**Background**

A maker of small industrial robots needs the motor for its forearm roll axis, for new arms and as a spare. It is a slim AC servo motor with a holding brake, a resolver and a helical pinion. It bolts to an oil-filled gear case, with the pinion reaching inside. The maker needs 4,000 a year.

**Goals**

- 150 W nominal: 0.4 N m continuous at 3,000 rpm, 1.2 N m peak, 6,000 rpm maximum.
- At the pinion, bear 210 N across and 70 N along the shaft, in both senses.
- With no current, hold at least 0.6 N m.
- Bearings last 20,000 h at rated torque and speed.
- Give the shaft's angle within one turn, and warn of a hot winding.

**Constraints**

- The gear case has a 34 H7 bore and four M5 threads on a 43 mm square; the screws are driven from behind the motor. The robot brings an O-ring of 2 mm cord for the mouth of the bore. The motor must keep the oil in.
- The mating wheel fixes the pinion: 12 teeth, normal module 0.9, 20° pressure angle, 18° right-hand helix, profile shift +0.3, 12 mm wide, its middle 22 mm ahead of the mounting face.
- Behind that face, stay within 60 mm square and 180 mm length, leads apart. Mass up to 1.4 kg with leads.
- Ambient 5 to 45 °C.
- The controller supplies 220 V three-phase, 24 V ±10% for the brake and 7 V at 10 kHz for the resolver, and has an input for PTC thermistors. The case needs a protective earth.
- Power leads reach 150 mm from their exit to a twelve-way plug of 5 mm pitch, signal leads 220 mm to a nine-way D-sub.

# The design

**What the pinion does to the shaft**

The tooth data give a pitch diameter of 0.9 × 12 / cos 18° = 11.36 mm. At 1.2 N m the tangential force is 1.2 / 0.00568 = 211 N, the thrust 211 × tan 18° = 69 N and the separating force 81 N. The shaft therefore sees 226 N across, 22 mm ahead of the mounting face. At rated torque everything is a third of that.

I put the front bearing 6 to 12 mm behind the face and the rear one at 128 to 134 mm. The overhang is then 31 mm and the span 122 mm, so the front bearing carries 226 × 153 / 122 = 283 N at peak and the rear one 57 N. A 6901 (12 × 24 × 6) in front and a 698 (8 × 19 × 6) behind suit these loads.

The front bearing is the fixed one. Aluminium housings outgrow a steel shaft by about 11 × 10⁻⁶ × 122 × 60 = 0.08 mm when warm. If the rear bearing were the fixed one, that movement would appear at the helical pinion as a false angle. So a keeper plate clamps the front outer ring, and a shoulder and a circlip hold the inner one. The rear bearing floats under a wave spring: 2 mm of compression at 20 N/mm gives 40 N. The peak thrust exceeds this, so under hard torque in one sense the shaft takes up the front bearing's axial play. That, too, is a false angle at the pinion. Its size must be worked out before release, and the buyer asked whether the arm can bear it.

The pinion's tips are 13.7 mm across, too wide to pass a 12 mm seal or bearing. Cut in one with the shaft, it would need a 15 mm seal and a 15 × 28 bearing, and a long shaft with all its ground seats would go through hobbing and case hardening. I make the pinion separately in 16MnCr5 with a 7.02 mm shank, pressed into the shaft's nose after the seal is in. The loosest fit has 8 µm of interference. Less 3 µm for roughness it presses with about 50 MPa, and over 8 mm of full wall, at a friction of 0.12, it carries 0.12 × 50 × π × 7² / 2 × 8 = 3,700 N mm, three times the peak. The weakest section is the bare shank at the nose: 226 N × 12 mm over 34 mm³ is 80 MPa, or about 90 MPa with the thrust's lever and the torque added.

**Torque inside a slim body**

The M5 screws must be driven from behind, so the body has to leave its corners free. A round body of 52 mm would just pass between the screw heads and save about 10 mm of stack. But with the bore grown from 21 to 24 mm, rotor inertia at equal torque rises by (24/21)², or 30%, and eats into the peak torque. Length is available, so I take a 45 mm square body with 7 mm corner reliefs and a long, thin rotor.

The stator has 12 slots and the rotor 8 poles. The stack is 45.5 mm long, 38 mm outside and 21 mm in the bore. Rated torque asks for a shear of 0.4 / 0.0105 = 38 N over 3,000 mm², about 13 kPa, which is moderate. Each tooth carries 53 turns of 0.355 mm wire. I expect 20 V per 1,000 rpm and, warm, 0.31 N m per ampere, so 1.3 A rated and 3.9 A peak. At 6,000 rpm the motor generates 120 V, well under 220 V.

The price of slimness is heat. 1.3 A in 0.099 mm² is 13 A/mm², and with about 4 Ω a phase the hot copper loses 3 × 1.3² × 4 × 1.31 = 27 W. Coils in air would not shed that through so little surface, so the slots and coil ends are potted in filled epoxy against the housing. Three 125 °C thermistors lie on the coil ends, one to a phase, in series.

The magnets are sixteen arcs in two rows. A closed ring would not follow the shaft, whose 15.8 mm seat changes by 0.019 mm over 100 K; arcs with gaps do, on a film of flexible epoxy. The rows are turned 7.5° apart, half the 15° cogging period of 12 slots and 8 poles. An aramid band keeps a cracked magnet out of the 0.35 mm running gap.

**A brake that sets its own gap**

Six springs give 109 N. On one friction face at a mean radius of 12.4 mm and a coefficient of 0.4 that holds 0.54 N m, short of the 0.6 asked. So the disc is lined on both sides and clamped between armature and side plate: 1.08 N m, and still 0.65 N m if friction falls to 0.24. The disc floats on a 10 mm square of the shaft, with about 0.4° of play each way.

Three ground spacers of 6.05 mm between yoke and side plate set the 0.15 mm air gap. Neither the housings' growth nor the shaft's play enters it, and the brake can be tried as a unit before it goes in. The yoke and disc are turned from free-cutting steel; the armature and side plate are laser cut from S235 and ground.

**Housings, and how the shop makes them**

One casting for stator and brake would need a core some 117 mm deep; 1° of draft on it means 4.1 mm on the diameter, to be turned out of a 3.5 mm wall. So the body is three pieces. The middle, 77 mm between its seams, is a 6063 extrusion: its section is constant, and the bolt holes and keyway come with the profile. The front flange and brake housing have lugs, pads and pockets, and 4,000 a year carries dies for them in A380. Spigots centre the seams, a dowel at each clocks them, and four M3 × 90 bolts tie all three.

The housing is shrunk over the stack with 0.09 mm of interference. Warming by 75 K takes 0.03 mm of it and the bore's tolerance up to 0.025 mm, so it stays tight if the stamped stack, whose tolerance isn't set yet, takes less than the 0.03 mm left.

Laminations are stamped, since 130 a motor is 520,000 a year. The resolver cap is drawn steel. Bearings, seal, resolver, magnets, thermistors and plugs are bought.

**Leads**

A ring board behind the coils joins the star point and takes seven leads out through a rubber grommet that grips each wire. The brake plugs into this board. The earth wire has its own screw on the stator housing. The resolver leads leave through the cap. The power sleeve ends 177 mm ahead of its exit and the signal sleeve 259 mm.

**Putting it together**

The stator is wound, fitted with its board, shrunk into its housing and potted. The front bearing is clamped in the flange, then the rotor, circlip, seal and pinion follow. The stator goes over the rotor. The rear end, with its finished brake, hangs 40 mm short of home while the brake is plugged in, then slides on as the shaft's square finds the disc. Tie bolts, rear bearing, wave spring and resolver come next. The resolver's slotted ears allow 6° each way to set the commutation angle.

In service, three screws free the cap and expose the resolver. The rear bearing is pressed on against a stop at the pinion's end, and the tie bolts' heads lie in the mounting face, so anything deeper than the resolver means taking the motor off the robot. A burnt stator is replaced whole.

**Check against the brief**

- Continuous and peak torque: to be tested. The winding should reach about 100 °C at 45 °C ambient, an estimate. At 55 K the skin's 0.03 m² sheds only some 16 W of the copper's 27 W and the brake's 8.5 W; the buyer must say how warm the gear case, which takes the rest, runs.
- 6,000 rpm: met. The motor generates 120 V of the 220 V, and a 2.36 g magnet 9 mm off the axis pulls on its glue with only 8 N.
- 150 W: missed at the rated point, where 0.4 N m × 314 rad/s is 126 W. Rated torque gives 150 W at 3,600 rpm; whether the motor can hold that continuously is to be tested. I ask the buyer which figure rules, 0.4 N m or 150 W at 3,000 rpm: the latter needs 0.48 N m and, at the same current, a stack 45.5 × 0.08 / 0.4 = 9 mm longer, with more weight and heat. The model that follows is laid out for 0.4 N m, and its release waits for the answer.
- 210 N and 70 N at the pinion: met, with about 90 MPa in the shank, or 243 MPa with a press fit's notch factor of 2.7, against some 500 MPa of fatigue strength, and 283 N on a bearing whose static rating is about 1.5 kN.
- Holding 0.6 N m: met, 1.08 N m when new. With friction down to 0.24 and the linings worn, the springs' 106 N still hold 0.63 N m.
- Brake release at 24 V −10%: to be tested. Hot, and with the gap worn to 0.25 mm, I estimate 125 N of pull against 106 N of spring. This margin is thin; if it fails, the wear limit must come down. At +10% the coil takes 10 W, and its heat is to be measured.
- 20,000 h: met for rolling fatigue, by calculation; how long the sealed bearings' grease lasts in the hot motor is to be tested. In the worse sense the front bearing's equivalent load is 0.56 × 94 + 1.8 × 63 = 166 N; (2,900/166)³ million turns at 3,000 rpm is about 30,000 h. The rear bearing carries half that load.
- Angle: met by the single-speed resolver.
- Hot-winding warning: to be tested. The beads lag, and a stalled winding may reach 150 °C before the cut-off, 5 K short of the resin's class F limit; past that, the controller must cut the stall current sooner.
- Gear case and pinion: met. The groove leaves 1.5 mm for the 2 mm cord. Oil tightness is to be tested.
- Envelope: met, 53 mm over the lugs and 160.2 mm long.
- Mass: to be tested on the scales; I estimate 1.2 kg with leads.
- 5 to 45 °C: to be tested, the magnets' glue at the cold end above all.
- Resolver supply, thermistor input, plugs and lead lengths: met, with 177 mm for the 150 asked and 259 mm for the 220.
- Insulation for 220 V, and the earth path from each housing to the screw: to be tested.

design.py (build123d, millimetres) builds the pieces and their assembly, and ends with product, the parts list, where each made piece names the folder of its shop programs. Its other words: bodies: what moves as one, the first standing still; joins: how the copies of a body hold; joints: a tree, each at 0 in the pose drawn; after: joints that move first; flexible: thin and springy; stops: copies that meet at the end of a range; springs: their two ends; cables: drawn only; order: each copy with the way it comes from, and how far; show: about six seconds of the product at work; stands: false if it is held, hung or bolted down; mounted: what a wall, door or bench holds; part_of: the larger machine; in_place: wound, tied or threaded where it sits; yearly: how many are made in a year; spec: the ratings, loads, sizes and flows of such a product; drives: what moves each axis; tolerances: datums, sizes and fits that matter, by piece. Part 1 of 3:

FILE: design.py
"""AC servo motor with brake, resolver and helical pinion, for the forearm axis of an industrial robot."""
import math

from build123d import *


# Every piece of the motor has its axis along z and its top toward +y. A size that ends in _AT is a
# station: the distance behind the flange's mounting face. Angles run from the far side over the top.
TOP = 90
M2, M2_CLEAR, M25, M25_CLEAR, M3, M3_CLEAR = 2, 2.2, 2.5, 2.9, 3, 3.4
LEAD_IN, REAMER_ROOM = 0.4, 0.8

# Front flange
OVER_LUGS, FLANGE_SQUARE, FLANGE_T, FLANGE_DRAFT = 53, 46, 10, 1.5
AXIS_HEIGHT = OVER_LUGS / 2
LUG_FOOT, LUG_SHOULDER, LUG_R, LUG_BLEND = 11, 15.5, 3.5, 2
MOUNT_PITCH, MOUNT_HOLE = 43, 5.5  # ISO 273 clearance holes for M5
PILOT_D, PILOT_L, PILOT_CHAMFER = 34, 6, 0.6
GROOVE_D, GROOVE_W = 31, 3  # takes the robot's O-ring, of 2 mm cord
LIP_D, LIP_AT = 28, -7
RIB_BORE = 21
FRONT_SPIGOT_D, SPIGOT_PLAY = 37, 0.06
CORING_IN, CORING_OUT, CORING_FLOOR, CORING_RIB, LOBE_POCKET = 13.6, 17, 4.5, 5.5, 4.4
TIE_X, TIE_Y, TIE_BORE, TIE_SEAT, TIE_L = 12.3, 18.5, 7, 3.5, 90
BOLT_SHANK, BOLT_THREAD, BOLT_HEAD_D, BOLT_HEAD_H, BOLT_KEY, BOLT_SOCKET = 2.7, 12, 5.5, 3, 2.5, 1.6
BOLT_HEAD = [(BOLT_SHANK, 0), (BOLT_HEAD_D, 0), (BOLT_HEAD_D, BOLT_HEAD_H - 0.3), (BOLT_HEAD_D - 0.6, BOLT_HEAD_H), (0, BOLT_HEAD_H)]
CAST_STOCK, CAST_R, PIN_DRAFT = 0.5, 0.8, 5

# Stator housing
BODY, RELIEF, RELIEF_R, EDGE_R = 45, 15.5, 3.5, 1.5
HOUSING_L = 77
SEAM_AT = FLANGE_T + HOUSING_L
REAR_SPIGOT_D, REAR_SPIGOT_L = 40, 2
EXIT_AT, EXIT_L, EXIT_W = 82, 11, 6
GROMMET_RIM, GROMMET_RIM_T, GROMMET_BEAD, GROMMET_DEPTH, GROMMET_SQUEEZE = 1.5, 0.8, 0.8, 5.5, 0.15
PHASE_WAYS, BLUE_WAYS, WIRE_GRIP = [(y, 1.1) for y in (-2.1, 0, 2.1)], [(y, -1) for y in (-2.7, -0.9, 0.9, 2.7)], 0.1  # across, forward
EARTH_AT, EARTH_SIDE, EARTH_WASHER_T = 73, 7, 0.5
DOWEL_SPOT, DOWEL_D, DOWEL_L, DOWEL_DEPTH = (19.5, 12), 3, 10, 6  # one in each casting clocks the stator housing
DOWEL_PILOT, DOWEL_SEAT, DOWEL_HOLE, DOWEL_ROOM = 2.85, 2.98, 3.1, 5
KEY_ANGLE, KEY_W, KEY_L, KEY_PLAY, KEYWAY_W, KEYWAY_FLOOR, KEYWAY_R = 330, 2, 10, 0.05, 2.3, 20.4, 0.4  # DIN 6885; it brings the stator's leads under their exit

# Brake housing and resolver cap
REAR_L, REAR_MOUTH, REAR_DRAFT, CORE_DRAFT, RIB_DRAFT = 57, 45.4, 0.65, 1, 3
REAR_AT, REAR_EDGE_R, REAR_END_R = SEAM_AT + REAR_L, 2.4, 1.2
CAVITY_D, POCKET_FLOOR_AT, BOSS_D, BOSS_RIB = 39, 139, 25, 5.5
LEAD_WAY_W, LEAD_WAY_R, LEAD_WAY_AT = 4, 20.7, 117
TIE_THREAD = 9
PAD_H, PAD_GAP, PAD_ANGLES = 6.5, 8, (30, 150, 270)
CAP_D, CAP_L, CAP_T, CAP_R, CAP_PLAY, CAP_GAP = 40, 16, 0.8, 2.4, 0.1, 0.2
CAP_AT = REAR_AT + CAP_GAP
CAP_SCREW_AT, CAP_EXIT_AT, CAP_EXIT = 147.5, 150, 4
PAD_D = CAP_D - 2 * CAP_T - CAP_PLAY

# Pinion: involute, right-handed
MODULE, TEETH, HELIX, PRESSURE_ANGLE, SHIFT, BACKLASH = 0.9, 12, 18, 20, 0.3, 0.04
PITCH_D = MODULE * TEETH / math.cos(math.radians(HELIX))
TIP_D = round(PITCH_D + 2 * MODULE * (1 + SHIFT), 1)
PINION_AT, FACE_W, TOOTH_CHAMFER = -28, 12, 0.6
COLLAR_D, COLLAR_L, NECK_D = 9, 4, 7
SHANK_END_AT, PRESS = 2, 0.02
CENTRE_D = 3.2

# Bearings, 6901 and 698: bore, outside, width
FRONT_BEARING, REAR_BEARING = (12, 24, 6), (8, 19, 6)
FRONT_BEARING_AT, REAR_BEARING_AT = 6, 128
KEEPER_AT = FRONT_BEARING_AT + FRONT_BEARING[2]
KEEPER_D, KEEPER_BORE, KEEPER_T, KEEPER_CIRCLE, KEEPER_THREAD = 36.5, 20.5, 2.5, 30, 5.5
KEEPER_NIP = 0.15  # the outer ring stands proud by more than its width may fall short, so the keeper always clamps it
FLANGE_END_AT = KEEPER_AT - KEEPER_NIP
KEEPER_ANGLES = (90, 210, 330)
SEAL_D, SEAL_W, SEAL_DEPTH = 24, 7, 7.3  # DIN 3760
CLIP_T, CLIP_GROOVE, CLIP_SLOT = 1, 11.5, 1.1  # DIN 471
WAVE_D, WAVE_BORE, WAVE_T, WAVE_TURNS, WAVES, WAVE_H = 18.6, 15, 0.3, 5, 3.5, 5.5  # 7.5 free and 20 N a millimetre: 40 N of preload; the clamped front bearing takes the pinion's thrust
WAVE_AT, WAVE_BITE = REAR_BEARING_AT + REAR_BEARING[2], 0.2
BORE_CLIP_AT, BORE_CLIP_GROOVE = WAVE_AT + WAVE_H, 20  # DIN 472

# Stator: 12 slots
SLOTS, STATOR_D, STATOR_BORE, SHEET, SHEETS, STACK_AT = 12, 38, 21, 0.35, 130, 23
STACK, SHRINK_FIT = SHEET * SHEETS, 0.09  # still tight in the warm aluminium housing
HALF_SLOT = math.radians(180 / SLOTS)
TOOTH_W, SLOT_MOUTH, SLOT_TOP, SLOT_FLOOR, SLOT_R = 2.6, 1.6, 11.4, 16.7, 0.4
PEGS, PEG_CIRCLE, PEG_HOLE, PEG_D, PEG_L = 4, 35.2, 1.3, 1.2, 1.5
FORMER_D, FORMER_BORE, FORMER_T, FORMER_WALL, FORMER_H, CHEEK_H, MOULD_DRAFT = 36.6, 21.1, 2.5, 1.1, 4, 3, 0.5
LINER_T, LINER_L, WEDGE_W = 0.2, STACK + 2 * FORMER_T, 2.7  # the liners run through both formers, whose thickness is the creepage to the iron
SEPARATOR_IN, SEPARATOR_W = SLOT_TOP + 2 * LINER_T, SLOT_FLOOR - SLOT_TOP - 3 * LINER_T
PIN_CIRCLE, PIN_D, PIN_L, PIN_BOSS, PIN_DEPTH, PIN_SOCKET = 34.2, 0.7, 5, 2.3, 2.2, 0.62
WRAP_W, WRAP_H = 3, 1.2  # room to wrap the winding's ends round the pins
COIL_IN, COIL_OUT, COIL_GAP, COIL_CORE = 11.8, 15.9, 0.15, TOOTH_W + 2 * LINER_T
BEAD_D, BEAD_L, BEAD_R, BEAD_BED, BEAD_ANGLES = 1.8, 3.5, 12.9, 0.04, (0, -30, -60)  # a thermistor is bedded on one coil of each phase
TAPE_W, TAPE_T = 4, 0.15
BOARD_D, BOARD_BORE, BOARD_T, PAD_CIRCLE = 37, 21.8, 1.2, 25.4
BOARD_AT = STACK_AT + STACK + FORMER_T + FORMER_H
PIN_HOLE, PHASE_HOLE, LEAD_HOLE = 0.9, 1.1, 0.9
START_ANGLES, STAR_ANGLES, SENSOR_ANGLES, BRAKE_ANGLES = (120, 90, 60), (210, 180, 150), BEAD_ANGLES[::2], (-83, -127)
PIN_ANGLES = START_ANGLES + STAR_ANGLES + SENSOR_ANGLES
SOCKET_ANGLE, SOCKET_R, SOCKET_PITCH, SOCKET_HOLE, SOCKET_BODY, SOCKET_WALL, SOCKET_FLOOR = -105, 15, 2, 0.75, (4.5, 5.9, 6), 0.5, 1.7  # to the sizes of JST PH
MATED_H = 8
POUR_CIRCLE, POUR_HOLE, POUR_ANGLES, RESIN_COVER = 28, 3, (30, 180, 330), 1.2
RESIN_AT = BOARD_AT + BOARD_T + RESIN_COVER

# Rotor: two rows of arc magnets, one to a pole, offset against cogging and magnetised on the shaft
MAGNET_ROWS, MAGNET_BORE, MAGNET_D, GLUE_PLAY, BAND_T = 2, 16, 20, 0.2, 0.15
POLES, MAGNET_ARC, ROW_OFFSET, MAGNET_EDGE = 8, 44, 7.5, 0.2  # the gaps between the arcs let the shaft grow and shrink under them
MAGNET_L = STACK / MAGNET_ROWS
MAGNET_PLACES = [(STACK_AT + row * MAGNET_L, row * ROW_OFFSET + 360 / POLES * k) for row in range(MAGNET_ROWS) for k in range(POLES)]
LAND_D, LAND_L = 17.5, 4  # the magnets stop on the front land; both lands take the balancing putty

# Brake: springs clamp a floating disc between armature and side plate, and 24 V opens it
YOKE_D, YOKE_BORE, YOKE_L, YOKE_AT, YOKE_PLAY = 38, 10.2, 23, 104, 0.06
YOKE_SEAT_AT = YOKE_AT + YOKE_L
WINDOW_IN, WINDOW_OUT, WINDOW_L, WINDOW_GAP, LEAD_NOTCH_L, LEAD_NOTCH_W = 18.6, 29, 19, 0.3, 8, 5.5
POLE_CIRCLE, YOKE_CIRCLE, YOKE_THREAD, YOKE_ANGLES = 33.5, 33, 4, (90, 210, 330)
SPRINGS, SPRING_POCKET, SPRING_DEPTH = 6, 3, 12
SPRING_D, SPRING_WIRE, SPRING_COILS, SPRING_FREE = 2.8, 0.55, 16, 15.7  # 109 N in all on two faces, for 1.1 N m
AIR_GAP, ARMATURE_D, ARMATURE_BORE, ARMATURE_T = 0.15, 37.4, 10.8, 2.8  # at 120 C and 21.6 V the coil pulls 205 N, and 125 N at the wear limit of 0.25
DISC_D, DISC_T, HUB_D, HUB_L, LINING_BORE, LINING_T, LINING_PILOT = 28.5, 1.5, 16.5, 5, 21, 0.8, 0.3
SQUARE, SQUARE_PLAY, SQUARE_R = 10, 0.06, 0.5
SPACER_D, SPACER_BORE, SPACER_SLOT, SPACER_THREAD, SPACER_ANGLES = 4, 2.1, 4.3, 5, (30, 150, 270)
SPACER_L = AIR_GAP + ARMATURE_T + DISC_T + 2 * LINING_T  # the spacers alone set the air gap
ARMATURE_AT = YOKE_AT - AIR_GAP - ARMATURE_T
HUB_AT = ARMATURE_AT - LINING_T - DISC_T - HUB_L
PLATE_D, PLATE_T, GUARD_D, GUARD_WALL, GUARD_L, GUARD_PLAY = 37.6, 1.9, 20, 1, 19.5, 0.15
PLATE_AT = YOKE_AT - SPACER_L - PLATE_T

# Resolver, size 11
RESOLVER_D, RESOLVER_PLAY, RESOLVER_L, RESOLVER_AT, RESOLVER_SEAT_AT = 27, 0.02, 15, 142.5, 142
RESOLVER_ROTOR_D, RESOLVER_ROTOR_L, RESOLVER_BORE, RESOLVER_GAP, RESOLVER_FLAT = 16.4, 12, 6, 0.3, 2.5
EAR_CIRCLE, EAR_T, EAR_W, EAR_SWING, EAR_THREAD, EAR_ANGLES = 32.6, 1.5, 5.2, 12, 4.5, (60, 180, 300)

# Shaft
NOSE_AT, NOSE_D, CONE_AT = -10, 7.8, -7
SHAFT_D, SHOULDER_D, SQUARE_D, BRAKE_NECK_D, RELIEVED_D = FRONT_BEARING[0], 15, 13, 9.5, 7.9
FRONT_JOURNAL, REAR_JOURNAL = FRONT_BEARING[0] + 0.005, REAR_BEARING[0] + 0.005  # k5
MAGNET_SEAT_D, RESOLVER_SEAT_D = MAGNET_BORE - GLUE_PLAY, RESOLVER_BORE - RESOLVER_PLAY
SQUARE_AT, SQUARE_END_AT, SQUARE_LEAD, FLAT_AT = 92, 98.8, 1.5, RESOLVER_AT + 1
SOCKET_PILOT, SOCKET_END_AT, SHAFT_END_AT, THREAD_AT = 6.8, 1.5, 158.5, 152.5
AIR_ROOM_D, AIR_ROOM_AT, DRILL_ANGLE = 4, 8, 140  # takes the air and oil that the pinion's shank drives before it
AIR_ROOM_TIP_AT = AIR_ROOM_AT + AIR_ROOM_D / 2 / math.tan(math.radians(DRILL_ANGLE / 2))
TAIL_KEY, TAIL_KEY_L, TAIL_PILOT_L = 2.5, 3, 4  # a hexagon key holds the shaft while the resolver's nut is tightened

# Labels: length, width, station of the middle; left blank
LABELS, LABEL_T, LABEL_R = ((35, 20, 46), (53, 27, 116.5), (20, 11, 152)), 0.1, 2
CAP_LABEL_ANGLE = 226

# Leads, in the product's frame
POWER_SLEEVE_D, SIGNAL_SLEEVE_D = 7.5, 7  # polyolefin tube, 125 C
PHASE_WIRE, BRAKE_WIRE, EARTH_WIRE, SIGNAL_WIRE, MAGNET_WIRE, BEAD_WIRE = 1.5, 1.3, 1.6, 0.7, 0.39, 0.5
ROOF = AXIS_HEIGHT + BODY / 2
EXIT_BEND, EXIT_RISE = 5.6, 8
POWER_RUN = [(63, -1, 58), (45, -1, 61.5), (25, -1, 64.5), (6, -1, 67), (-13, -2, 67.5), (-32, -3, 66), (-50, -5, 63), (-67, -8, 59.5), (-79, -12, 55), (-88, -16, 50), (-95, -20, 45)]
SIGNAL_RUN = [(151.5, 3, 53.5), (124, 7, 55), (99, 10, 56), (74, 11.5, 57), (49, 12, 57.5), (25, 12, 57.5), (5, 10, 57), (-24, 7, 56), (-48, 4, 54), (-67, 0, 52), (-79.5, -1, 49.5), (-92, -7, 44), (-109, -22, 37)]
EARTH_RUN = [(22, 3.8, 64.5), (1, 5, 67.5), (-25, 5, 68.5), (-48, 4, 68.5), (-71, 1, 68), (-87, -2, 66), (-97, -5, 60), (-106, -10, 49.5), (-111.5, -14, 37), (-109.5, -20, 27.5)]
PHASE_SWAY, BLUE_LOOP = [(-93, -23, 37), (-94.5, -23, 35), (-95.5, -22, 32)], [(-101.5, -24.5, 44), (-105.5, -28, 37.5)]
BLACK_LOOP = [(-101, -22, 47), (-104.5, -22.5, 40), (-102, -23, 31)]
CABLE_TIE_AT = 45
LEAD_LANE_R, SLACK_LANE_R, SLACK_LANE_AT = 12.5, 16, 90.5
SLACK_AT, SLACK_R = 155.5, 15.5
PLUG_W, PLUG_H, PLUG_L, PLUG_PITCH, PLUG_TONGUE, PLUG_CAVITY = 21, 15, 24, 5, 8, 4
DSUB_PITCH, DSUB_ROWS, DSUB_BACK, DSUB_CAVITY = 2.77, 2.84, 9, 3  # IEC 60807-3, shell size E
PLUG_PLACE = Location((-94, -28, 24), (141, 43, 137))
DSUB_PLACE = Location((-108, -40, 15), (141, 5, 52))

UP = (Align.CENTER, Align.CENTER, Align.MIN)
DOWN = (Align.CENTER, Align.CENTER, Align.MAX)


def slope(degrees):
    return math.tan(math.radians(degrees))


def polar(radius, angle):
    return radius * math.cos(math.radians(angle)), radius * math.sin(math.radians(angle))


def on_circle(diameter, angles):
    return [polar(diameter / 2, a) for a in angles]


def corners(x, y):
    return [(x, y), (-x, y), (-x, -y), (x, -y)]


def radial(angle, radius, z):
    """The plane that looks outward at this place."""
    return Plane((*polar(radius, angle), z), x_dir=(0, 0, 1), z_dir=(*polar(1, angle), 0))


def four_fold(eighth):
    """A whole outline from the (x, y, radius) corners that lie between the x axis and the diagonal."""
    quarter = eighth + [(y, x, r) for x, y, r in reversed(eighth) if x != y]
    return [(x * c - y * s, x * s + y * c, r) for c, s in ((1, 0), (0, 1), (-1, 0), (0, -1)) for x, y, r in quarter]


def outline(points):
    """A sketch through (x, y) or (x, y, radius) corners."""
    with BuildSketch(mode=Mode.PRIVATE) as sketch:
        Polygon(*[p[:2] for p in points], align=None)
        for radius in sorted({p[2] for p in points if len(p) > 2 and p[2]}):
            spots = [p[:2] for p in points if len(p) > 2 and p[2] == radius]
            fillet([v for v in sketch.vertices() if any(math.dist((v.X, v.Y), s) < 1e-6 for s in spots)], radius)
    return sketch.sketch


def half_section(points):
    """A sketch to revolve about z, through (diameter, z) or (diameter, z, radius) corners."""
    return Plane.XZ * outline([(p[0] / 2, *p[1:]) for p in points])


def ring(outside, bore, length):
    with BuildPart() as part:
        with BuildSketch():
            Circle(outside / 2)
            Circle(bore / 2, mode=Mode.SUBTRACT)
        extrude(amount=length)
    return part.part


def tapped_blind(plane, spots, d, pitch, depth):
    """Cuts blind threads, with their tap drills, into the part that is being built."""
    core, drilled = d - pitch, depth + 3 * pitch
    with Locations(plane), Locations(*spots):
        Cylinder(d / 2, depth, align=DOWN, mode=Mode.SUBTRACT)
        Cylinder(core / 2, drilled, align=DOWN, mode=Mode.SUBTRACT)


def dowel_seat(z, way):
    """Cuts the dowel's reamed hole, with its drilled end, into the part that is being built."""
    with Locations((*DOWEL_SPOT, z)):
        Cylinder(DOWEL_SEAT / 2, DOWEL_DEPTH, align=way, mode=Mode.SUBTRACT)
        Cylinder(DOWEL_PILOT / 2, DOWEL_DEPTH + REAMER_ROOM, align=way, mode=Mode.SUBTRACT)


# ---------------------------------------------------------------- housings
FLANGE_OUTLINE = four_fold([(FLANGE_SQUARE / 2, LUG_FOOT, LUG_BLEND), (OVER_LUGS / 2, LUG_SHOULDER, LUG_BLEND), (OVER_LUGS / 2, OVER_LUGS / 2, LUG_R)])
CAST_PILOT_D = PILOT_D + 2 * CAST_STOCK


def body_outline(square, edge=EDGE_R):
    grow = (square - BODY) / 2
    return four_fold([(square / 2, RELIEF + grow, edge), (RELIEF + grow, RELIEF + grow, RELIEF_R - grow)])


def flange_casting():
    """The flange as it leaves the die, which parts at half its thickness."""
    s, lean, nose, back = CAST_STOCK, 2 * slope(RIB_DRAFT), LIP_AT - CAST_STOCK, FLANGE_END_AT + CAST_STOCK
    with BuildPart() as casting:
        rim = outline(FLANGE_OUTLINE).moved(Pos(0, 0, FLANGE_T / 2))
        for way in (1, -1):
            extrude(rim, FLANGE_T / 2 + s, dir=(0, 0, way), taper=FLANGE_DRAFT)
        revolve(half_section([(0, nose), (CAST_PILOT_D, nose), (CAST_PILOT_D + 0.4, -s, CAST_R), (BODY - 2, -s), (BODY - 2, FLANGE_T + s),
                              (FRONT_SPIGOT_D + 2 * s + 0.2, FLANGE_T + s, CAST_R), (FRONT_SPIGOT_D + 2 * s, back), (0, back)]), Axis.Z)
        seat, rib = SEAL_D - 1.4 * s, RIB_BORE - 1.4 * s
        revolve(half_section([(0, nose), (seat, nose), (seat - 7 * lean, 0, s), (rib, 0), (rib - 5 * lean, FLANGE_T / 2), (rib - 3.5 * lean, FRONT_BEARING_AT + s),
                              (seat - 6 * lean, FRONT_BEARING_AT + s, s), (seat, back), (0, back)]), Axis.Z, mode=Mode.SUBTRACT)
        add(flange_coring(), mode=Mode.SUBTRACT)
        for z, way in ((-s, 1), (FLANGE_T + s, -1)):
            with BuildSketch(Plane.XY.offset(z)) as pins:
                with Locations(*corners(MOUNT_PITCH / 2, MOUNT_PITCH / 2)):
                    Circle(MOUNT_HOLE / 2 - s / 2)
            extrude(pins.sketch, FLANGE_T / 2 + s, dir=(0, 0, way), taper=PIN_DRAFT, mode=Mode.SUBTRACT)
        with BuildSketch(Plane.XY.offset(-s)):
            with Locations(*corners(TIE_X, TIE_Y)):
                Circle(TIE_BORE / 2 - s / 2)
        extrude(amount=TIE_SEAT, taper=PIN_DRAFT, mode=Mode.SUBTRACT)
        for spots, d, deep in ((corners(TIE_X, TIE_Y), M3_CLEAR - s, TIE_SEAT), (corners(TIE_Y, TIE_X)[1:], LOBE_POCKET, FLANGE_T / 2 + s), ([DOWEL_SPOT], DOWEL_PILOT - s / 2, FLANGE_T / 2 + s)):
            with BuildSketch(Plane.XY.offset(FLANGE_T + s)):
                with Locations(*spots):
                    Circle(d / 2)
            extrude(amount=-deep, taper=PIN_DRAFT, mode=Mode.SUBTRACT)
    return casting.part


def cored_ring(inner, outer, mouth, floor, rib, angles):
    """Drafted pockets between two radii, parted by ribs at the given angles."""
    deep = abs(floor - mouth)
    with BuildPart() as pockets:
        revolve(half_section([(2 * inner, mouth), (2 * outer, mouth), (2 * (outer - deep * slope(RIB_DRAFT)), floor), (2 * (inner + deep * slope(RIB_DRAFT)), floor)]), Axis.Z)
        root = rib / 2 + deep * slope(RIB_DRAFT)
        for angle in angles:
            extrude(radial(angle, inner / 2, 0) * outline([(mouth, -rib / 2), (floor, -root), (floor, root), (mouth, rib / 2)]), outer, dir=(*polar(1, angle), 0), mode=Mode.SUBTRACT)
        fillet([e for e in pockets.edges() if abs(e.center().Z - mouth) > CAST_R], CAST_R)
    return pockets.part


def flange_coring():
    return cored_ring(CORING_IN, CORING_OUT, FLANGE_END_AT + CAST_STOCK, CORING_FLOOR, CORING_RIB, KEEPER_ANGLES)


FLANGE_FRONT = [(LIP_D - 0.6, LIP_AT), (LIP_D, LIP_AT + 0.3), (LIP_D, -PILOT_L), (PILOT_D - 2 * PILOT_CHAMFER, -PILOT_L), (PILOT_D, PILOT_CHAMFER - PILOT_L), (PILOT_D, -GROOVE_W)]
FLANGE_BACK = [(FRONT_SPIGOT_D - SPIGOT_PLAY - 2 * LEAD_IN, FLANGE_END_AT), (FRONT_SPIGOT_D - SPIGOT_PLAY, FLANGE_END_AT - LEAD_IN), (FRONT_SPIGOT_D - SPIGOT_PLAY, FLANGE_T)]
SEAL_SEAT = [(SEAL_D + 2 * LEAD_IN, LIP_AT), (SEAL_D, LIP_AT + LEAD_IN), (SEAL_D, LIP_AT + SEAL_DEPTH), (RIB_BORE, LIP_AT + SEAL_DEPTH)]
FRONT_SEAT = [(FRONT_BEARING[1] + 2 * LEAD_IN, FLANGE_END_AT), (FRONT_BEARING[1], FLANGE_END_AT - LEAD_IN), (FRONT_BEARING[1], FRONT_BEARING_AT), (RIB_BORE, FRONT_BEARING_AT)]
SWING = 80  # clears the corners of every housing


def make_front_flange():
    with BuildPart() as flange:
        add(flange_casting())
        turned = [*FLANGE_FRONT, (GROOVE_D, -GROOVE_W), (GROOVE_D, 0), (SWING, 0), (SWING, FLANGE_T), *FLANGE_BACK[::-1], *FRONT_SEAT, *SEAL_SEAT[::-1]]
        revolve(half_section(turned), Axis.Z, mode=Mode.INTERSECT)
        with Locations(Plane.XY.reverse()):
            with Locations(*corners(TIE_X, TIE_Y)):
                CounterBoreHole(M3_CLEAR / 2, TIE_BORE / 2, TIE_SEAT)
            with Locations(*corners(MOUNT_PITCH / 2, MOUNT_PITCH / 2)):
                CounterSinkHole(MOUNT_HOLE / 2, MOUNT_HOLE / 2 + LEAD_IN, counter_sink_angle=90)
        tapped_blind(Plane.XY.offset(FLANGE_END_AT), on_circle(KEEPER_CIRCLE, KEEPER_ANGLES), M25, 0.45, KEEPER_THREAD)
        dowel_seat(FLANGE_T, DOWN)
    return flange.part


HOUSING_END = HOUSING_L + REAR_SPIGOT_L
HOUSING_SPIGOT = [(REAR_SPIGOT_D - SPIGOT_PLAY - 0.6, HOUSING_END), (REAR_SPIGOT_D - SPIGOT_PLAY, HOUSING_END - 0.3), (REAR_SPIGOT_D - SPIGOT_PLAY, HOUSING_L)]
HOUSING_BORE = [(STATOR_D + 0.6, HOUSING_END), (STATOR_D, HOUSING_END - 0.3), (STATOR_D, STACK_AT - FLANGE_T), (FRONT_SPIGOT_D, STACK_AT - FLANGE_T), (FRONT_SPIGOT_D, LEAD_IN), (FRONT_SPIGOT_D + 2 * LEAD_IN, 0)]
PROFILE_HOLES = corners(TIE_X, TIE_Y) + corners(TIE_Y, TIE_X)[1:3]  # two of them only save metal


def keyway():
    """Extruded with the profile, in a solid lobe."""
    half = KEYWAY_W / 2
    return outline([(STATOR_BORE / 2, -half), (KEYWAY_FLOOR, -half, KEYWAY_R), (KEYWAY_FLOOR, half, KEYWAY_R), (STATOR_BORE / 2, half)]).rotate(Axis.Z, KEY_ANGLE)


def make_stator_housing():
    with BuildPart() as housing:
        with BuildSketch():
            add(outline(body_outline(BODY)))
            with Locations(*PROFILE_HOLES):
                Circle(M3_CLEAR / 2, mode=Mode.SUBTRACT)
            add(keyway(), mode=Mode.SUBTRACT)
        extrude(amount=HOUSING_END)
        revolve(half_section([(SWING, 0), (SWING, HOUSING_L), *HOUSING_SPIGOT[::-1], *HOUSING_BORE]), Axis.Z, mode=Mode.INTERSECT)
        with BuildSketch(radial(TOP, BODY / 2, EXIT_AT - FLANGE_T)):
            SlotOverall(EXIT_L, EXIT_W, rotation=90)
        extrude(amount=-BODY / 4, mode=Mode.SUBTRACT)
        with Locations(radial(TOP, BODY / 2, EARTH_AT - FLANGE_T)), Locations((0, EARTH_SIDE)):
            Hole(M3 / 2, BODY / 4)
        with Locations((*DOWEL_SPOT, 0), (*DOWEL_SPOT, HOUSING_L)):
            Cylinder(DOWEL_HOLE / 2, 2 * DOWEL_ROOM, mode=Mode.SUBTRACT)
    return housing.part


def rear_outside():
    """The brake housing's drafted body with the three pads that carry the resolver and the cap."""
    s, top = CAST_STOCK, REAR_L + PAD_H + CAST_STOCK
    with BuildPart() as body:
        extrude(outline(body_outline(REAR_MOUTH, REAR_EDGE_R)).moved(Pos(0, 0, -s)), REAR_L + s, dir=(0, 0, 1), taper=REAR_DRAFT)
        fillet(body.faces().sort_by(Axis.Z)[-1].edges(), REAR_END_R)
        revolve(half_section([(0, REAR_L - 1), (PAD_D + 3, REAR_L - 1), (PAD_D + 3, REAR_L), (PAD_D + 1.4 * s + 0.4, REAR_L, CAST_R), (PAD_D + 1.4 * s, top), (0, top)]), Axis.Z)
        mouth = PAD_GAP / 2 + (top - REAR_L) * slope(RIB_DRAFT)
        for angle in YOKE_ANGLES:
            extrude(radial(angle, 0, 0) * outline([(REAR_L, -PAD_GAP / 2), (top, -mouth), (top, mouth), (REAR_L, PAD_GAP / 2)]), BODY / 2, dir=(*polar(1, angle), 0), mode=Mode.SUBTRACT)
        floor, seat = RESOLVER_SEAT_AT - SEAM_AT + s, RESOLVER_D - s
        revolve(half_section([(0, floor), (seat - 2 * (top - floor) * slope(RIB_DRAFT), floor, s), (seat, top), (0, top)]), Axis.Z, mode=Mode.SUBTRACT)
    return body.part


def rear_core():
    """The room for the brake, the way for its leads, and the coring round the bearing boss."""
    s, lean = CAST_STOCK, 2 * slope(CORE_DRAFT)
    seat, end = YOKE_SEAT_AT - SEAM_AT - s, RESOLVER_SEAT_AT - SEAM_AT + s
    step, pocket = YOKE_AT - SEAM_AT, REAR_BEARING[1] - s
    narrow = YOKE_D - s - (seat - step - 1) * lean
    with BuildPart() as core:
        revolve(half_section([(0, -s), (CAVITY_D, -s), (CAVITY_D - (step + s) * lean, step), (YOKE_D - s, step + 1), (narrow, seat, s), (pocket, seat),
                              (pocket - 0.9, end), (0, end)]), Axis.Z)
        add(cored_ring(BOSS_D / 2, narrow / 2 - s, seat, POCKET_FLOOR_AT - SEAM_AT, BOSS_RIB, YOKE_ANGLES))
        way = outline([(-LEAD_WAY_W / 2, STATOR_BORE / 2), (LEAD_WAY_W / 2, STATOR_BORE / 2), (LEAD_WAY_W / 2 + 0.5, LEAD_WAY_R + 0.4, 1.5), (-LEAD_WAY_W / 2 - 0.5, LEAD_WAY_R + 0.4, 1.5)])
        extrude(way.moved(Pos(0, 0, -s)), LEAD_WAY_AT - SEAM_AT, dir=(0, 0, 1), taper=CORE_DRAFT)
    return core.part


def rear_casting():
    with BuildPart() as casting:
        add(rear_outside())
        add(rear_core(), mode=Mode.SUBTRACT)
    return casting.part


def from_seam(points):
    return [(d, at - SEAM_AT) for d, at in points]


REAR_RECESS = [(REAR_SPIGOT_D + 0.6, 0), (REAR_SPIGOT_D, 0.3), (REAR_SPIGOT_D, REAR_SPIGOT_L + 0.4), (YOKE_D, REAR_SPIGOT_L + 0.4), (YOKE_D, YOKE_SEAT_AT - SEAM_AT)]
REAR_SEAT = from_seam([(REAR_BEARING[1] + 2 * LEAD_IN, RESOLVER_SEAT_AT), (REAR_BEARING[1], RESOLVER_SEAT_AT - LEAD_IN), (REAR_BEARING[1], YOKE_SEAT_AT)])
RESOLVER_SEAT = from_seam([(RESOLVER_D + 2 * LEAD_IN, REAR_AT + PAD_H), (RESOLVER_D, REAR_AT + PAD_H - LEAD_IN), (RESOLVER_D, RESOLVER_SEAT_AT)])
CAP_SEAT = [(PAD_D - 2 * LEAD_IN, REAR_L + PAD_H), (PAD_D, REAR_L + PAD_H - LEAD_IN), (PAD_D, REAR_L)]


def make_brake_housing():
    with BuildPart() as housing:
        add(rear_casting())
        revolve(half_section([(SWING, 0), (SWING, REAR_L), *CAP_SEAT[::-1], *RESOLVER_SEAT, *REAR_SEAT, *REAR_RECESS[::-1]]), Axis.Z, mode=Mode.INTERSECT)
        with Locations((0, 0, BORE_CLIP_AT + CLIP_T - SEAM_AT)):
            Cylinder(BORE_CLIP_GROOVE / 2, CLIP_SLOT, align=DOWN, mode=Mode.SUBTRACT)
        dowel_seat(0, UP)
        tapped_blind(Plane.XY.reverse(), corners(TIE_X, TIE_Y), M3, 0.5, TIE_THREAD)
        tapped_blind(Plane.XY.offset(REAR_L + PAD_H), on_circle(EAR_CIRCLE, EAR_ANGLES), M25, 0.45, EAR_THREAD)
        with Locations(Plane.XY.offset(REAR_L)), Locations(*on_circle(YOKE_CIRCLE, YOKE_ANGLES)):
            Hole(M25_CLEAR / 2, REAR_AT - YOKE_SEAT_AT + 1)
        with Locations(*[radial(a, PAD_D / 2, CAP_SCREW_AT - SEAM_AT) for a in PAD_ANGLES]):
            Hole(M25 / 2, PAD_H)
    return housing.part


def cup(outside, length, radius):
    return half_section([(0, 0), (outside, 0), (outside, length, radius), (0, length)])


def make_resolver_cap():
    with BuildPart() as cap:
        revolve(cup(CAP_D, CAP_L, CAP_R), Axis.Z)  # the edge is as round as the draw needs
        revolve(cup(CAP_D - 2 * CAP_T, CAP_L - CAP_T, CAP_R - CAP_T), Axis.Z, mode=Mode.SUBTRACT)
        with Locations(*[radial(a, CAP_D / 2, CAP_SCREW_AT - CAP_AT) for a in PAD_ANGLES]):
            Hole(M25_CLEAR / 2, 3 * CAP_T)
        with Locations(radial(TOP, CAP_D / 2, CAP_EXIT_AT - CAP_AT)):
            Hole(CAP_EXIT / 2, 3 * CAP_T)
    return cap.part


def make_tie_bolt():
    """Longer than stock screws: an ISO 4762 head on a shank at the pitch diameter of its rolled M3 thread."""
    with BuildPart() as bolt:
        end = BOLT_THREAD - TIE_L
        revolve(half_section([(0, -TIE_L), (M3, -TIE_L), (M3, end), (BOLT_SHANK, end), *BOLT_HEAD]), Axis.Z)
        with BuildSketch(Plane.XY.offset(BOLT_HEAD_H)):
            RegularPolygon(BOLT_KEY / 2, 6, major_radius=False)
        extrude(amount=-BOLT_SOCKET, mode=Mode.SUBTRACT)
    return bolt.part


def make_bearing_keeper():
    with BuildPart() as keeper:
        with BuildSketch():
            Circle(KEEPER_D / 2)
            Circle(KEEPER_BORE / 2, mode=Mode.SUBTRACT)
            with Locations(*on_circle(KEEPER_CIRCLE, KEEPER_ANGLES)):
                Circle(M25_CLEAR / 2, mode=Mode.SUBTRACT)
        extrude(amount=KEEPER_T)
    return keeper.part


def make_power_grommet():
    """Stands with its rim on z = 0; the bead spreads under the housing's wall. Each wire has a tight hole, which seals it and takes its pull."""
    with BuildPart() as grommet:
        for grow, z, thick in ((GROMMET_RIM, 0, GROMMET_RIM_T), (GROMMET_SQUEEZE, 0, -GROMMET_DEPTH), (GROMMET_BEAD, -GROMMET_DEPTH, GROMMET_RIM_T)):
            with BuildSketch(Plane.XY.offset(z)):
                SlotOverall(EXIT_L + 2 * grow, EXIT_W + 2 * grow, rotation=90)
            extrude(amount=thick)
        fillet(grommet.faces().sort_by(Axis.Z)[-1].edges(), GROMMET_RIM_T / 2)
        with BuildSketch():
            for ways, wire in ((PHASE_WAYS, PHASE_WIRE), (BLUE_WAYS, BRAKE_WIRE)):
                with Locations(*[(-up, across) for across, up in ways]):
                    Circle((wire - WIRE_GRIP) / 2)
        extrude(amount=GROMMET_DEPTH, both=True, mode=Mode.SUBTRACT)
    return grommet.part


# ---------------------------------------------------------------- rotor
SHAFT_FRONT = [(NOSE_D, NOSE_AT), (SHAFT_D, CONE_AT), (SHAFT_D, FRONT_BEARING_AT - CLIP_T), (FRONT_JOURNAL, FRONT_BEARING_AT - CLIP_T), (FRONT_JOURNAL, KEEPER_AT), (SHOULDER_D, KEEPER_AT),
               (SHOULDER_D, STACK_AT - LAND_L), (LAND_D, STACK_AT - LAND_L)]
SHAFT_TAIL = [(RESOLVER_BORE - 1.4, SHAFT_END_AT), (RESOLVER_SEAT_D, SHAFT_END_AT - 0.7), (RESOLVER_SEAT_D, RESOLVER_AT), (RELIEVED_D - 0.4, RESOLVER_AT), (RELIEVED_D, RESOLVER_AT - LEAD_IN),
              (RELIEVED_D, WAVE_AT + 1), (REAR_JOURNAL, WAVE_AT), (REAR_JOURNAL, REAR_BEARING_AT)]
MAGNET_SEAT_END_AT = STACK_AT + STACK + LAND_L
SHAFT_WAIST = [(BRAKE_NECK_D - 0.4, REAR_BEARING_AT), (BRAKE_NECK_D, REAR_BEARING_AT - 0.2), (BRAKE_NECK_D, SQUARE_END_AT + SQUARE_LEAD), (SQUARE_D, SQUARE_END_AT), (SQUARE_D, MAGNET_SEAT_END_AT),
               (MAGNET_SEAT_D - 2 * LEAD_IN, MAGNET_SEAT_END_AT), (MAGNET_SEAT_D, MAGNET_SEAT_END_AT - LEAD_IN), (MAGNET_SEAT_D, STACK_AT), (LAND_D, STACK_AT)]


def make_shaft():
    """Its origin lies in the flange's face. The pinion's shank stops on the socket's floor; the square drives the brake disc; the tail is threaded M6, and its flat clocks the resolver."""
    with BuildPart() as shaft:
        air_room = [(0, AIR_ROOM_TIP_AT), (AIR_ROOM_D, AIR_ROOM_AT), (AIR_ROOM_D, SHANK_END_AT)]
        socket = [(SOCKET_PILOT, SHANK_END_AT), (SOCKET_PILOT, SOCKET_END_AT), (NECK_D, SOCKET_END_AT), (NECK_D, NOSE_AT + 0.2), (NECK_D + 0.4, NOSE_AT)]
        centre = [(CENTRE_D, SHAFT_END_AT), (TAIL_KEY, SHAFT_END_AT - (CENTRE_D - TAIL_KEY) / 2 / slope(30)), (TAIL_KEY, SHAFT_END_AT - TAIL_PILOT_L), (0, SHAFT_END_AT - TAIL_PILOT_L)]
        revolve(half_section([*air_room, *socket, *SHAFT_FRONT, *SHAFT_WAIST[::-1], *SHAFT_TAIL[::-1], *centre]), Axis.Z)
        with BuildSketch(Plane.XY.offset(FRONT_BEARING_AT - CLIP_SLOT)):
            Circle(SHOULDER_D / 2)
            Circle(CLIP_GROOVE / 2, mode=Mode.SUBTRACT)
        extrude(amount=CLIP_SLOT, mode=Mode.SUBTRACT)
        with BuildSketch(Plane.XY.offset(SQUARE_AT)):
            Circle(SQUARE_D)
            Rectangle(SQUARE, SQUARE, mode=Mode.SUBTRACT)
        extrude(amount=SQUARE_END_AT + SQUARE_LEAD - SQUARE_AT, mode=Mode.SUBTRACT)
        with Locations((RESOLVER_FLAT, 0, FLAT_AT)):
            Box(RESOLVER_BORE, RESOLVER_BORE, SHAFT_END_AT - FLAT_AT, align=(Align.MIN, Align.CENTER, Align.MIN), mode=Mode.SUBTRACT)
        with BuildSketch(Plane.XY.offset(SHAFT_END_AT)):
            RegularPolygon(TAIL_KEY / 2, 6, major_radius=False)
        extrude(amount=-TAIL_KEY_L, mode=Mode.SUBTRACT)
    return shaft.part


PINION_L = SHANK_END_AT - PINION_AT
PINION_HEAD = [(TIP_D - 2 * TOOTH_CHAMFER, 0), (TIP_D, TOOTH_CHAMFER), (TIP_D, FACE_W - TOOTH_CHAMFER), (TIP_D - 2 * TOOTH_CHAMFER, FACE_W)]
PINION_SHANK = [(NECK_D - 2 * LEAD_IN, PINION_L), (NECK_D + PRESS, PINION_L - 1), (NECK_D + PRESS, FACE_W + COLLAR_L), (COLLAR_D - 0.6, FACE_W + COLLAR_L), (COLLAR_D, FACE_W + COLLAR_L - 0.3), (COLLAR_D, FACE_W)]


def tooth_gap():
    """The gap between two teeth in the plane of rotation, centred on +x."""
    angle = math.atan(slope(PRESSURE_ANGLE) / math.cos(math.radians(HELIX)))
    base, root = PITCH_D / 2 * math.cos(angle), PITCH_D / 2 - MODULE * (1.25 - SHIFT)
    at_pitch = (math.pi / 2 - 2 * SHIFT * slope(PRESSURE_ANGLE)) / TEETH + BACKLASH / PITCH_D
    involute = lambda a: math.tan(a) - a
    half = lambda r: math.degrees(at_pitch - involute(angle) + involute(math.acos(min(base / r, 1))))
    flank = [polar(r, half(r)) for r in (base + (TIP_D / 2 + 0.2 - base) * (k / 5) ** 1.5 for k in range(6))]
    other = [(x, -y) for x, y in flank]
    with BuildSketch(mode=Mode.PRIVATE) as gap:
        with BuildLine():
            Spline(*flank)
            ThreePointArc(flank[-1], (TIP_D / 2 + 0.2, 0), other[-1])
            Spline(*other[::-1])
            ThreePointArc(other[0], (root, 0), flank[0])
        make_face()
    return gap.sketch.face()


def make_pinion():
    twist = math.degrees(2 * slope(HELIX) / PITCH_D)  # degrees a millimetre
    gap = Solid.extrude_linear_with_rotation(tooth_gap().moved(Location((0, 0, -1), (0, 0, -twist))), (0, 0, -1), (0, 0, FACE_W + 2), twist * (FACE_W + 2))
    with BuildPart() as pinion:
        centre = [(0, CENTRE_D / 2 / slope(30)), (CENTRE_D, 0)]
        revolve(half_section([*centre, *PINION_HEAD, *PINION_SHANK[::-1], (0, PINION_L)]), Axis.Z)
        with PolarLocations(0, TEETH):
            add(gap, mode=Mode.SUBTRACT)
    return pinion.part


def make_rotor_magnet():
    """One pole, centred on +x and magnetised along it."""
    with BuildPart() as magnet:
        section = half_section([(MAGNET_BORE, 0), (MAGNET_D, 0), (MAGNET_D, MAGNET_L), (MAGNET_BORE, MAGNET_L)])
        revolve(section.rotate(Axis.Z, -MAGNET_ARC / 2), Axis.Z, MAGNET_ARC)
        chamfer(magnet.edges().filter_by(GeomType.CIRCLE), MAGNET_EDGE)
    return magnet.part


def make_rotor_band():
    return ring(MAGNET_D + 2 * BAND_T, MAGNET_D, STACK)


# ---------------------------------------------------------------- stator
def flank(x, tooth=TOOTH_W):
    """Half the width of a slot at x along its middle."""
    return x * math.tan(HALF_SLOT) - tooth / 2 / math.cos(HALF_SLOT)


SLOT_HALF = [(STATOR_BORE / 2 - 1, SLOT_MOUTH / 2), (SLOT_TOP, SLOT_MOUTH / 2), (SLOT_TOP, flank(SLOT_TOP), SLOT_R), (SLOT_FLOOR, flank(SLOT_FLOOR), SLOT_R)]
SLOT_OUTLINE = [(p[0], -p[1], *p[2:]) for p in SLOT_HALF] + SLOT_HALF[::-1]
TOOTH_ANGLES = [360 / SLOTS * k for k in range(SLOTS)]
SLOT_ANGLES = [a + 180 / SLOTS for a in TOOTH_ANGLES]
PEG_ANGLES = [360 / PEGS * k for k in range(PEGS)]


KEY_R = STATOR_D / 2 - KEY_W / 2


def slotted(outside, bore):
    with BuildSketch(mode=Mode.PRIVATE) as sketch:
        Circle(outside / 2)
        Circle(bore / 2, mode=Mode.SUBTRACT)
        with PolarLocations(0, SLOTS, SLOT_ANGLES[0]):
            add(outline(SLOT_OUTLINE), mode=Mode.SUBTRACT)
    return sketch.sketch


KEY_NOTCH = [(x, y * (KEY_W + KEY_PLAY) / 2) for x, y in ((KEY_R, -1), (KEY_R + KEY_W, -1), (KEY_R + KEY_W, 1), (KEY_R, 1))]


def make_lamination():
    with BuildPart() as lamination:
        with BuildSketch():
            add(slotted(STATOR_D + SHRINK_FIT, STATOR_BORE))
            with Locations(*on_circle(PEG_CIRCLE, PEG_ANGLES)):
                Circle(PEG_HOLE / 2, mode=Mode.SUBTRACT)
            add(outline(KEY_NOTCH).rotate(Axis.Z, KEY_ANGLE), mode=Mode.SUBTRACT)
        extrude(amount=SHEET)
    return lamination.part


def make_stator_key():
    with BuildPart() as key:
        Box(KEY_L, KEY_W, KEY_W, align=UP)
        chamfer(key.edges(), 0.2)
    return key.part


def trough(inset):
    wide, top, floor, radius = TOOTH_W + 2 * inset, SLOT_TOP + inset, SLOT_FLOOR - inset, SLOT_R - inset
    half = [(top, SLOT_MOUTH / 2, 0), (top, flank(top, wide), radius), (floor, flank(floor, wide), radius)]
    return [(x, -y, r) for x, y, r in half] + half[::-1]


def make_slot_liner():
    """Its lips turn in under the tooth tips, as far as the slot's mouth."""
    with BuildPart() as liner:
        with BuildSketch():
            add(outline(trough(0) + trough(LINER_T)[::-1]))
        extrude(amount=LINER_L)
    return liner.part


def make_slot_wedge():
    """Lies behind the liner's lips and shuts the slot's mouth."""
    with BuildPart() as wedge:
        Box(LINER_T, WEDGE_W, LINER_L, align=(Align.MIN, Align.CENTER, Align.MIN))
    return wedge.part


def make_phase_separator():
    """Stands between the two coils of a slot, from the wedge to the liner's floor."""
    with BuildPart() as separator:
        Box(SEPARATOR_W, LINER_T, LINER_L, align=(Align.MIN, Align.CENTER, Align.MIN))
    return separator.part


def make_coil_former():
    """Carries the teeth on from z = 0 and backs the liners' ends; cheeks and wall keep the coil ends, the bosses take terminal pins."""
    with BuildPart() as former:
        with BuildSketch():
            add(slotted(FORMER_D, FORMER_BORE))
        extrude(amount=FORMER_T)
        top, lean = FORMER_T + FORMER_H, 2 * FORMER_H * slope(MOULD_DRAFT)
        inside = FORMER_D - 2 * FORMER_WALL
        revolve(half_section([(inside, FORMER_T), (FORMER_D, FORMER_T), (FORMER_D - lean, top), (inside + lean, top)]), Axis.Z)
        with BuildSketch(Plane.XY.offset(FORMER_T)):
            add(slotted(2 * SLOT_TOP, FORMER_BORE))
        extrude(amount=CHEEK_H)
        with Locations((0, 0, FORMER_T)), PolarLocations(PIN_CIRCLE / 2, SLOTS):
            Cone(PIN_BOSS / 2, (PIN_BOSS - lean) / 2, FORMER_H, align=UP)
        with Locations((0, 0, top - WRAP_H)), PolarLocations(PIN_CIRCLE / 2, SLOTS):
            Box(2 * WRAP_W, WRAP_W, WRAP_H, align=UP, mode=Mode.SUBTRACT)
            Cylinder(PIN_SOCKET / 2, PIN_DEPTH, align=DOWN, mode=Mode.SUBTRACT)
        with Locations(*on_circle(PEG_CIRCLE, PEG_ANGLES)):
            Cone(PEG_D / 2 - 0.05, PEG_D / 2, PEG_L, align=DOWN)
    return former.part


def coil_build(radius):
    """How thick the turns lie on a tooth at this radius."""
    return radius * math.tan(HALF_SLOT) - COIL_GAP - COIL_CORE / 2


def make_stator_coil():
    """The stack begins at z = 0."""
    with BuildPart() as coil:
        for radius in (COIL_IN, COIL_OUT):
            with BuildSketch(radial(0, radius, STACK / 2)):
                RectangleRounded(LINER_L + 2 * coil_build(radius), COIL_CORE + 2 * coil_build(radius), coil_build(radius) + 0.5)
        loft(ruled=True)
        with BuildSketch(radial(0, 0, STACK / 2)):
            Rectangle(LINER_L, COIL_CORE)
        extrude(amount=STATOR_D / 2, mode=Mode.SUBTRACT)
    return coil.part


BEAD_AT = STACK_AT + STACK + FORMER_T + coil_build(BEAD_R) + BEAD_D / 2 / math.cos(HALF_SLOT) - BEAD_BED
PIN_AT = BOARD_AT - WRAP_H - PIN_DEPTH


def make_winding_thermistor():
    """The bead lies along y."""
    with BuildPart() as bead:
        Cylinder(BEAD_D / 2, BEAD_L, rotation=(90, 0, 0))
        fillet(bead.edges().filter_by(GeomType.CIRCLE), BEAD_D / 3)
    return bead.part

def make_potting():
    """Epoxy, drawn in under vacuum round a mandrel: it fills the slots, and joins coil ends, thermistors and board to the housing. Its origin lies in the flange's face."""
    front, liner_at = STACK_AT - FORMER_T - FORMER_H, STACK_AT - FORMER_T
    with BuildPart() as potting:
        revolve(half_section([(FORMER_BORE, front), (FRONT_SPIGOT_D, front), (FRONT_SPIGOT_D, STACK_AT), (STATOR_D, STACK_AT), (STATOR_D, RESIN_AT), (FORMER_BORE, RESIN_AT)]), Axis.Z)
        extrude(slotted(STATOR_D + SHRINK_FIT, STATOR_BORE).moved(Pos(0, 0, STACK_AT)), STACK, dir=(0, 0, 1), mode=Mode.SUBTRACT)
        with Locations(Location((0, 0, STACK_AT), (0, 180, 0)), (0, 0, STACK_AT + STACK)):
            add(make_coil_former(), mode=Mode.SUBTRACT)
        with Locations((0, 0, STACK_AT)), PolarLocations(0, SLOTS):
            add(make_stator_coil(), mode=Mode.SUBTRACT)
        for radius, film in ((0, make_slot_liner()), (SLOT_TOP + LINER_T, make_slot_wedge()), (SEPARATOR_IN, make_phase_separator())):
            with Locations((0, 0, liner_at)), PolarLocations(radius, SLOTS, SLOT_ANGLES[0]):
                add(film, mode=Mode.SUBTRACT)
        with Locations((0, 0, PIN_AT)), Locations(*on_circle(PIN_CIRCLE, PIN_ANGLES)):
            Cylinder(PIN_D / 2, PIN_L, align=UP, mode=Mode.SUBTRACT)
        for z, radius, angles, piece in ((BEAD_AT, BEAD_R, BEAD_ANGLES, make_winding_thermistor()), (BOARD_AT, 0, [0], make_connection_board()),
                                         (BOARD_AT - TAPE_W / 2, 0, [0], make_insulating_tape()), (BOARD_AT + BOARD_T, SOCKET_R, [SOCKET_ANGLE], make_brake_socket())):
            with Locations(*[Location((*polar(radius, a), z), a) for a in angles]):
                add(piece, mode=Mode.SUBTRACT)
    return potting.part


def make_insulating_tape():
    """Round the board's rim, between its live pads and the earthed housing."""
    return ring(BOARD_D + 2 * TAPE_T, BOARD_D, TAPE_W)


def make_terminal_pin():
    with BuildPart() as pin:
        Cylinder(PIN_D / 2, PIN_L, align=UP)
        chamfer(pin.edges().filter_by(GeomType.CIRCLE), 0.1)
    return pin.part


SOCKET_PINS = [(Rot(0, 0, SOCKET_ANGLE) * Pos(SOCKET_R, side * SOCKET_PITCH / 2)).position for side in (1, -1)]


def make_connection_board():
    with BuildPart() as board:
        with BuildSketch():
            Circle(BOARD_D / 2)
            Circle(BOARD_BORE / 2, mode=Mode.SUBTRACT)
            for spots, hole in ((on_circle(PIN_CIRCLE, PIN_ANGLES), PIN_HOLE), (on_circle(PAD_CIRCLE, START_ANGLES), PHASE_HOLE), (on_circle(PAD_CIRCLE, SENSOR_ANGLES + BRAKE_ANGLES), LEAD_HOLE),
                                (SOCKET_PINS, SOCKET_HOLE), (on_circle(POUR_CIRCLE, POUR_ANGLES), POUR_HOLE)):
                with Locations(*spots):
                    Circle(hole / 2, mode=Mode.SUBTRACT)
        extrude(amount=BOARD_T)
    return board.part


# ---------------------------------------------------------------- brake
SPRING_ANGLES = [360 / SPRINGS * k for k in range(SPRINGS)]


def make_brake_yoke():
    """The pole faces lie on z = 0; the wide outer pole takes the springs and the spacers' screws."""
    with BuildPart() as yoke:
        add(ring(YOKE_D - YOKE_PLAY, YOKE_BORE, YOKE_L))
        chamfer(yoke.faces().sort_by(Axis.Z)[-1].outer_wire().edges(), LEAD_IN)
        add(ring(WINDOW_OUT, WINDOW_IN, WINDOW_L), mode=Mode.SUBTRACT)
        with Locations((0, (WINDOW_IN + WINDOW_OUT) / 4, 0)):
            Box(LEAD_NOTCH_W, YOKE_D / 2, LEAD_NOTCH_L, align=(Align.CENTER, Align.MIN, Align.MIN), mode=Mode.SUBTRACT)
        with Locations(*on_circle(POLE_CIRCLE, SPRING_ANGLES)):
            Cylinder(SPRING_POCKET / 2, SPRING_DEPTH, align=UP, mode=Mode.SUBTRACT)
        tapped_blind(Plane(origin=(0, 0, 0), x_dir=(-1, 0, 0), z_dir=(0, 0, -1)), on_circle(POLE_CIRCLE, SPACER_ANGLES), M2, 0.4, SPACER_THREAD)
        tapped_blind(Plane.XY.offset(YOKE_L), on_circle(YOKE_CIRCLE, YOKE_ANGLES), M25, 0.45, YOKE_THREAD)
    return yoke.part


def make_brake_coil():
    with BuildPart() as coil:
        add(ring(WINDOW_OUT - 2 * WINDOW_GAP, WINDOW_IN + WINDOW_GAP, WINDOW_L - 1))
        fillet(coil.edges().filter_by(GeomType.CIRCLE), 0.5)
    return coil.part


def make_brake_spring():
    return ring(SPRING_D, SPRING_D - 2 * SPRING_WIRE, SPRING_DEPTH + AIR_GAP)


def make_brake_spacer():
    return ring(SPACER_D, SPACER_BORE, SPACER_L)


def make_brake_armature():
    """Three open slots slide on the spacers, which centre it and take its torque."""
    with BuildPart() as armature:
        with BuildSketch():
            Circle(ARMATURE_D / 2)
            Circle(ARMATURE_BORE / 2, mode=Mode.SUBTRACT)
            with PolarLocations(POLE_CIRCLE / 2, len(SPACER_ANGLES), SPACER_ANGLES[0]):
                Circle(SPACER_SLOT / 2, mode=Mode.SUBTRACT)
                Rectangle(SPACER_SLOT, SPACER_SLOT, align=(Align.MIN, Align.CENTER), mode=Mode.SUBTRACT)
        extrude(amount=ARMATURE_T)
    return armature.part


WEB_END, PILOT_STEP_D = HUB_L + DISC_T, LINING_BORE - 0.1
DISC_L = WEB_END + LINING_PILOT
DISC_FRONT = [(HUB_D - 2 * LEAD_IN, 0), (HUB_D, LEAD_IN), (HUB_D, HUB_L - LINING_PILOT), (PILOT_STEP_D, HUB_L - LINING_PILOT), (PILOT_STEP_D, HUB_L), (DISC_D, HUB_L)]
DISC_BACK = [(PILOT_STEP_D, DISC_L), (PILOT_STEP_D, WEB_END), (DISC_D, WEB_END)]
DISC_MOUTH = SQUARE + 2 * LEAD_IN


def make_brake_disc():
    """Floats on the shaft's square; a step on each side centres a lining."""
    with BuildPart() as disc:
        revolve(half_section([(0, DISC_MOUTH / 2), (DISC_MOUTH, 0), *DISC_FRONT, *DISC_BACK[::-1], (0, DISC_L)]), Axis.Z)
        with BuildSketch():
            RectangleRounded(SQUARE + SQUARE_PLAY, SQUARE + SQUARE_PLAY, SQUARE_R)
        extrude(amount=DISC_L, mode=Mode.SUBTRACT)
    return disc.part


def make_friction_ring():
    return ring(DISC_D, LINING_BORE, LINING_T)


def make_side_plate():
    with BuildPart() as plate:
        with BuildSketch():
            Circle(PLATE_D / 2)
            Circle((GUARD_D + GUARD_PLAY) / 2, mode=Mode.SUBTRACT)
            with Locations(*on_circle(POLE_CIRCLE, SPACER_ANGLES)):
                Circle(M2_CLEAR / 2, mode=Mode.SUBTRACT)
        extrude(amount=PLATE_T)
    return plate.part


def make_lead_guard():
    """Keeps the leads off the shaft, from the side plate to the stator's resin."""
    return ring(GUARD_D, GUARD_D - 2 * GUARD_WALL, GUARD_L)


# ---------------------------------------------------------------- bought parts
def screw(d, length, head_d, head_h, key, button=False):
    """ISO 4762, or ISO 7380 with a button head."""
    with BuildPart() as part:
        Cylinder(d / 2, length, align=DOWN)
        chamfer(part.edges().sort_by(Axis.Z)[0], 0.12 * d)
        Cylinder(head_d / 2, head_h, align=UP)
        fillet(part.edges().sort_by(Axis.Z)[-1], 0.85 * head_h if button else 0.1 * d)
        with BuildSketch(Plane.XY.offset(head_h)):
            RegularPolygon(key / 2, 6, major_radius=False)
        extrude(amount=-0.55 * head_h, mode=Mode.SUBTRACT)
    return part.part


def make_yoke_screw():
    return screw(M25, 20, 4.5, 2.5, 2)


def make_spacer_screw():
    return screw(M2, 12, 3.8, 2, 1.5)


def make_button_screw():
    return screw(M25, 5, 4.7, 1.4, 1.5, button=True)


def make_keeper_screw():
    return screw(M25, 6, 4.7, 1.4, 1.5, button=True)


def make_earth_washer():
    return ring(7, 3.2, EARTH_WASHER_T)


def make_earth_screw():
    return screw(M3, 5, 5.7, 1.65, 2, button=True)


def make_dowel():
    with BuildPart() as pin:
        Cylinder(DOWEL_D / 2, DOWEL_L, align=UP)
        chamfer(pin.edges().filter_by(GeomType.CIRCLE), DOWEL_D / 10)
    return pin.part


def make_resolver_nut():
    with BuildPart() as nut:
        with BuildSketch():
            RegularPolygon(5, 6, major_radius=False)
            Circle(RESOLVER_BORE / 2, mode=Mode.SUBTRACT)
        extrude(amount=3)
        revolve(half_section([(0, 0), (10, 0), (12, 0.8), (12, 2.2), (10, 3), (0, 3)]), Axis.Z, mode=Mode.INTERSECT)
    return nut.part


def bearing_ring(size, outer):
    bore, outside, width = size
    race = bore + 0.32 * (outside - bore)
    with BuildPart() as part:
        add(ring(outside, race + 0.5, width) if outer else ring(race, bore, width))
        if outer:
            chamfer(part.edges().filter_by(GeomType.CIRCLE).group_by(SortBy.RADIUS)[-1], 0.3)
    return part.part


def make_front_bearing_inner_ring():
    return bearing_ring(FRONT_BEARING, False)


def make_front_bearing_outer_ring():
    return bearing_ring(FRONT_BEARING, True)


def make_rear_bearing_inner_ring():
    return bearing_ring(REAR_BEARING, False)


def make_rear_bearing_outer_ring():
    return bearing_ring(REAR_BEARING, True)
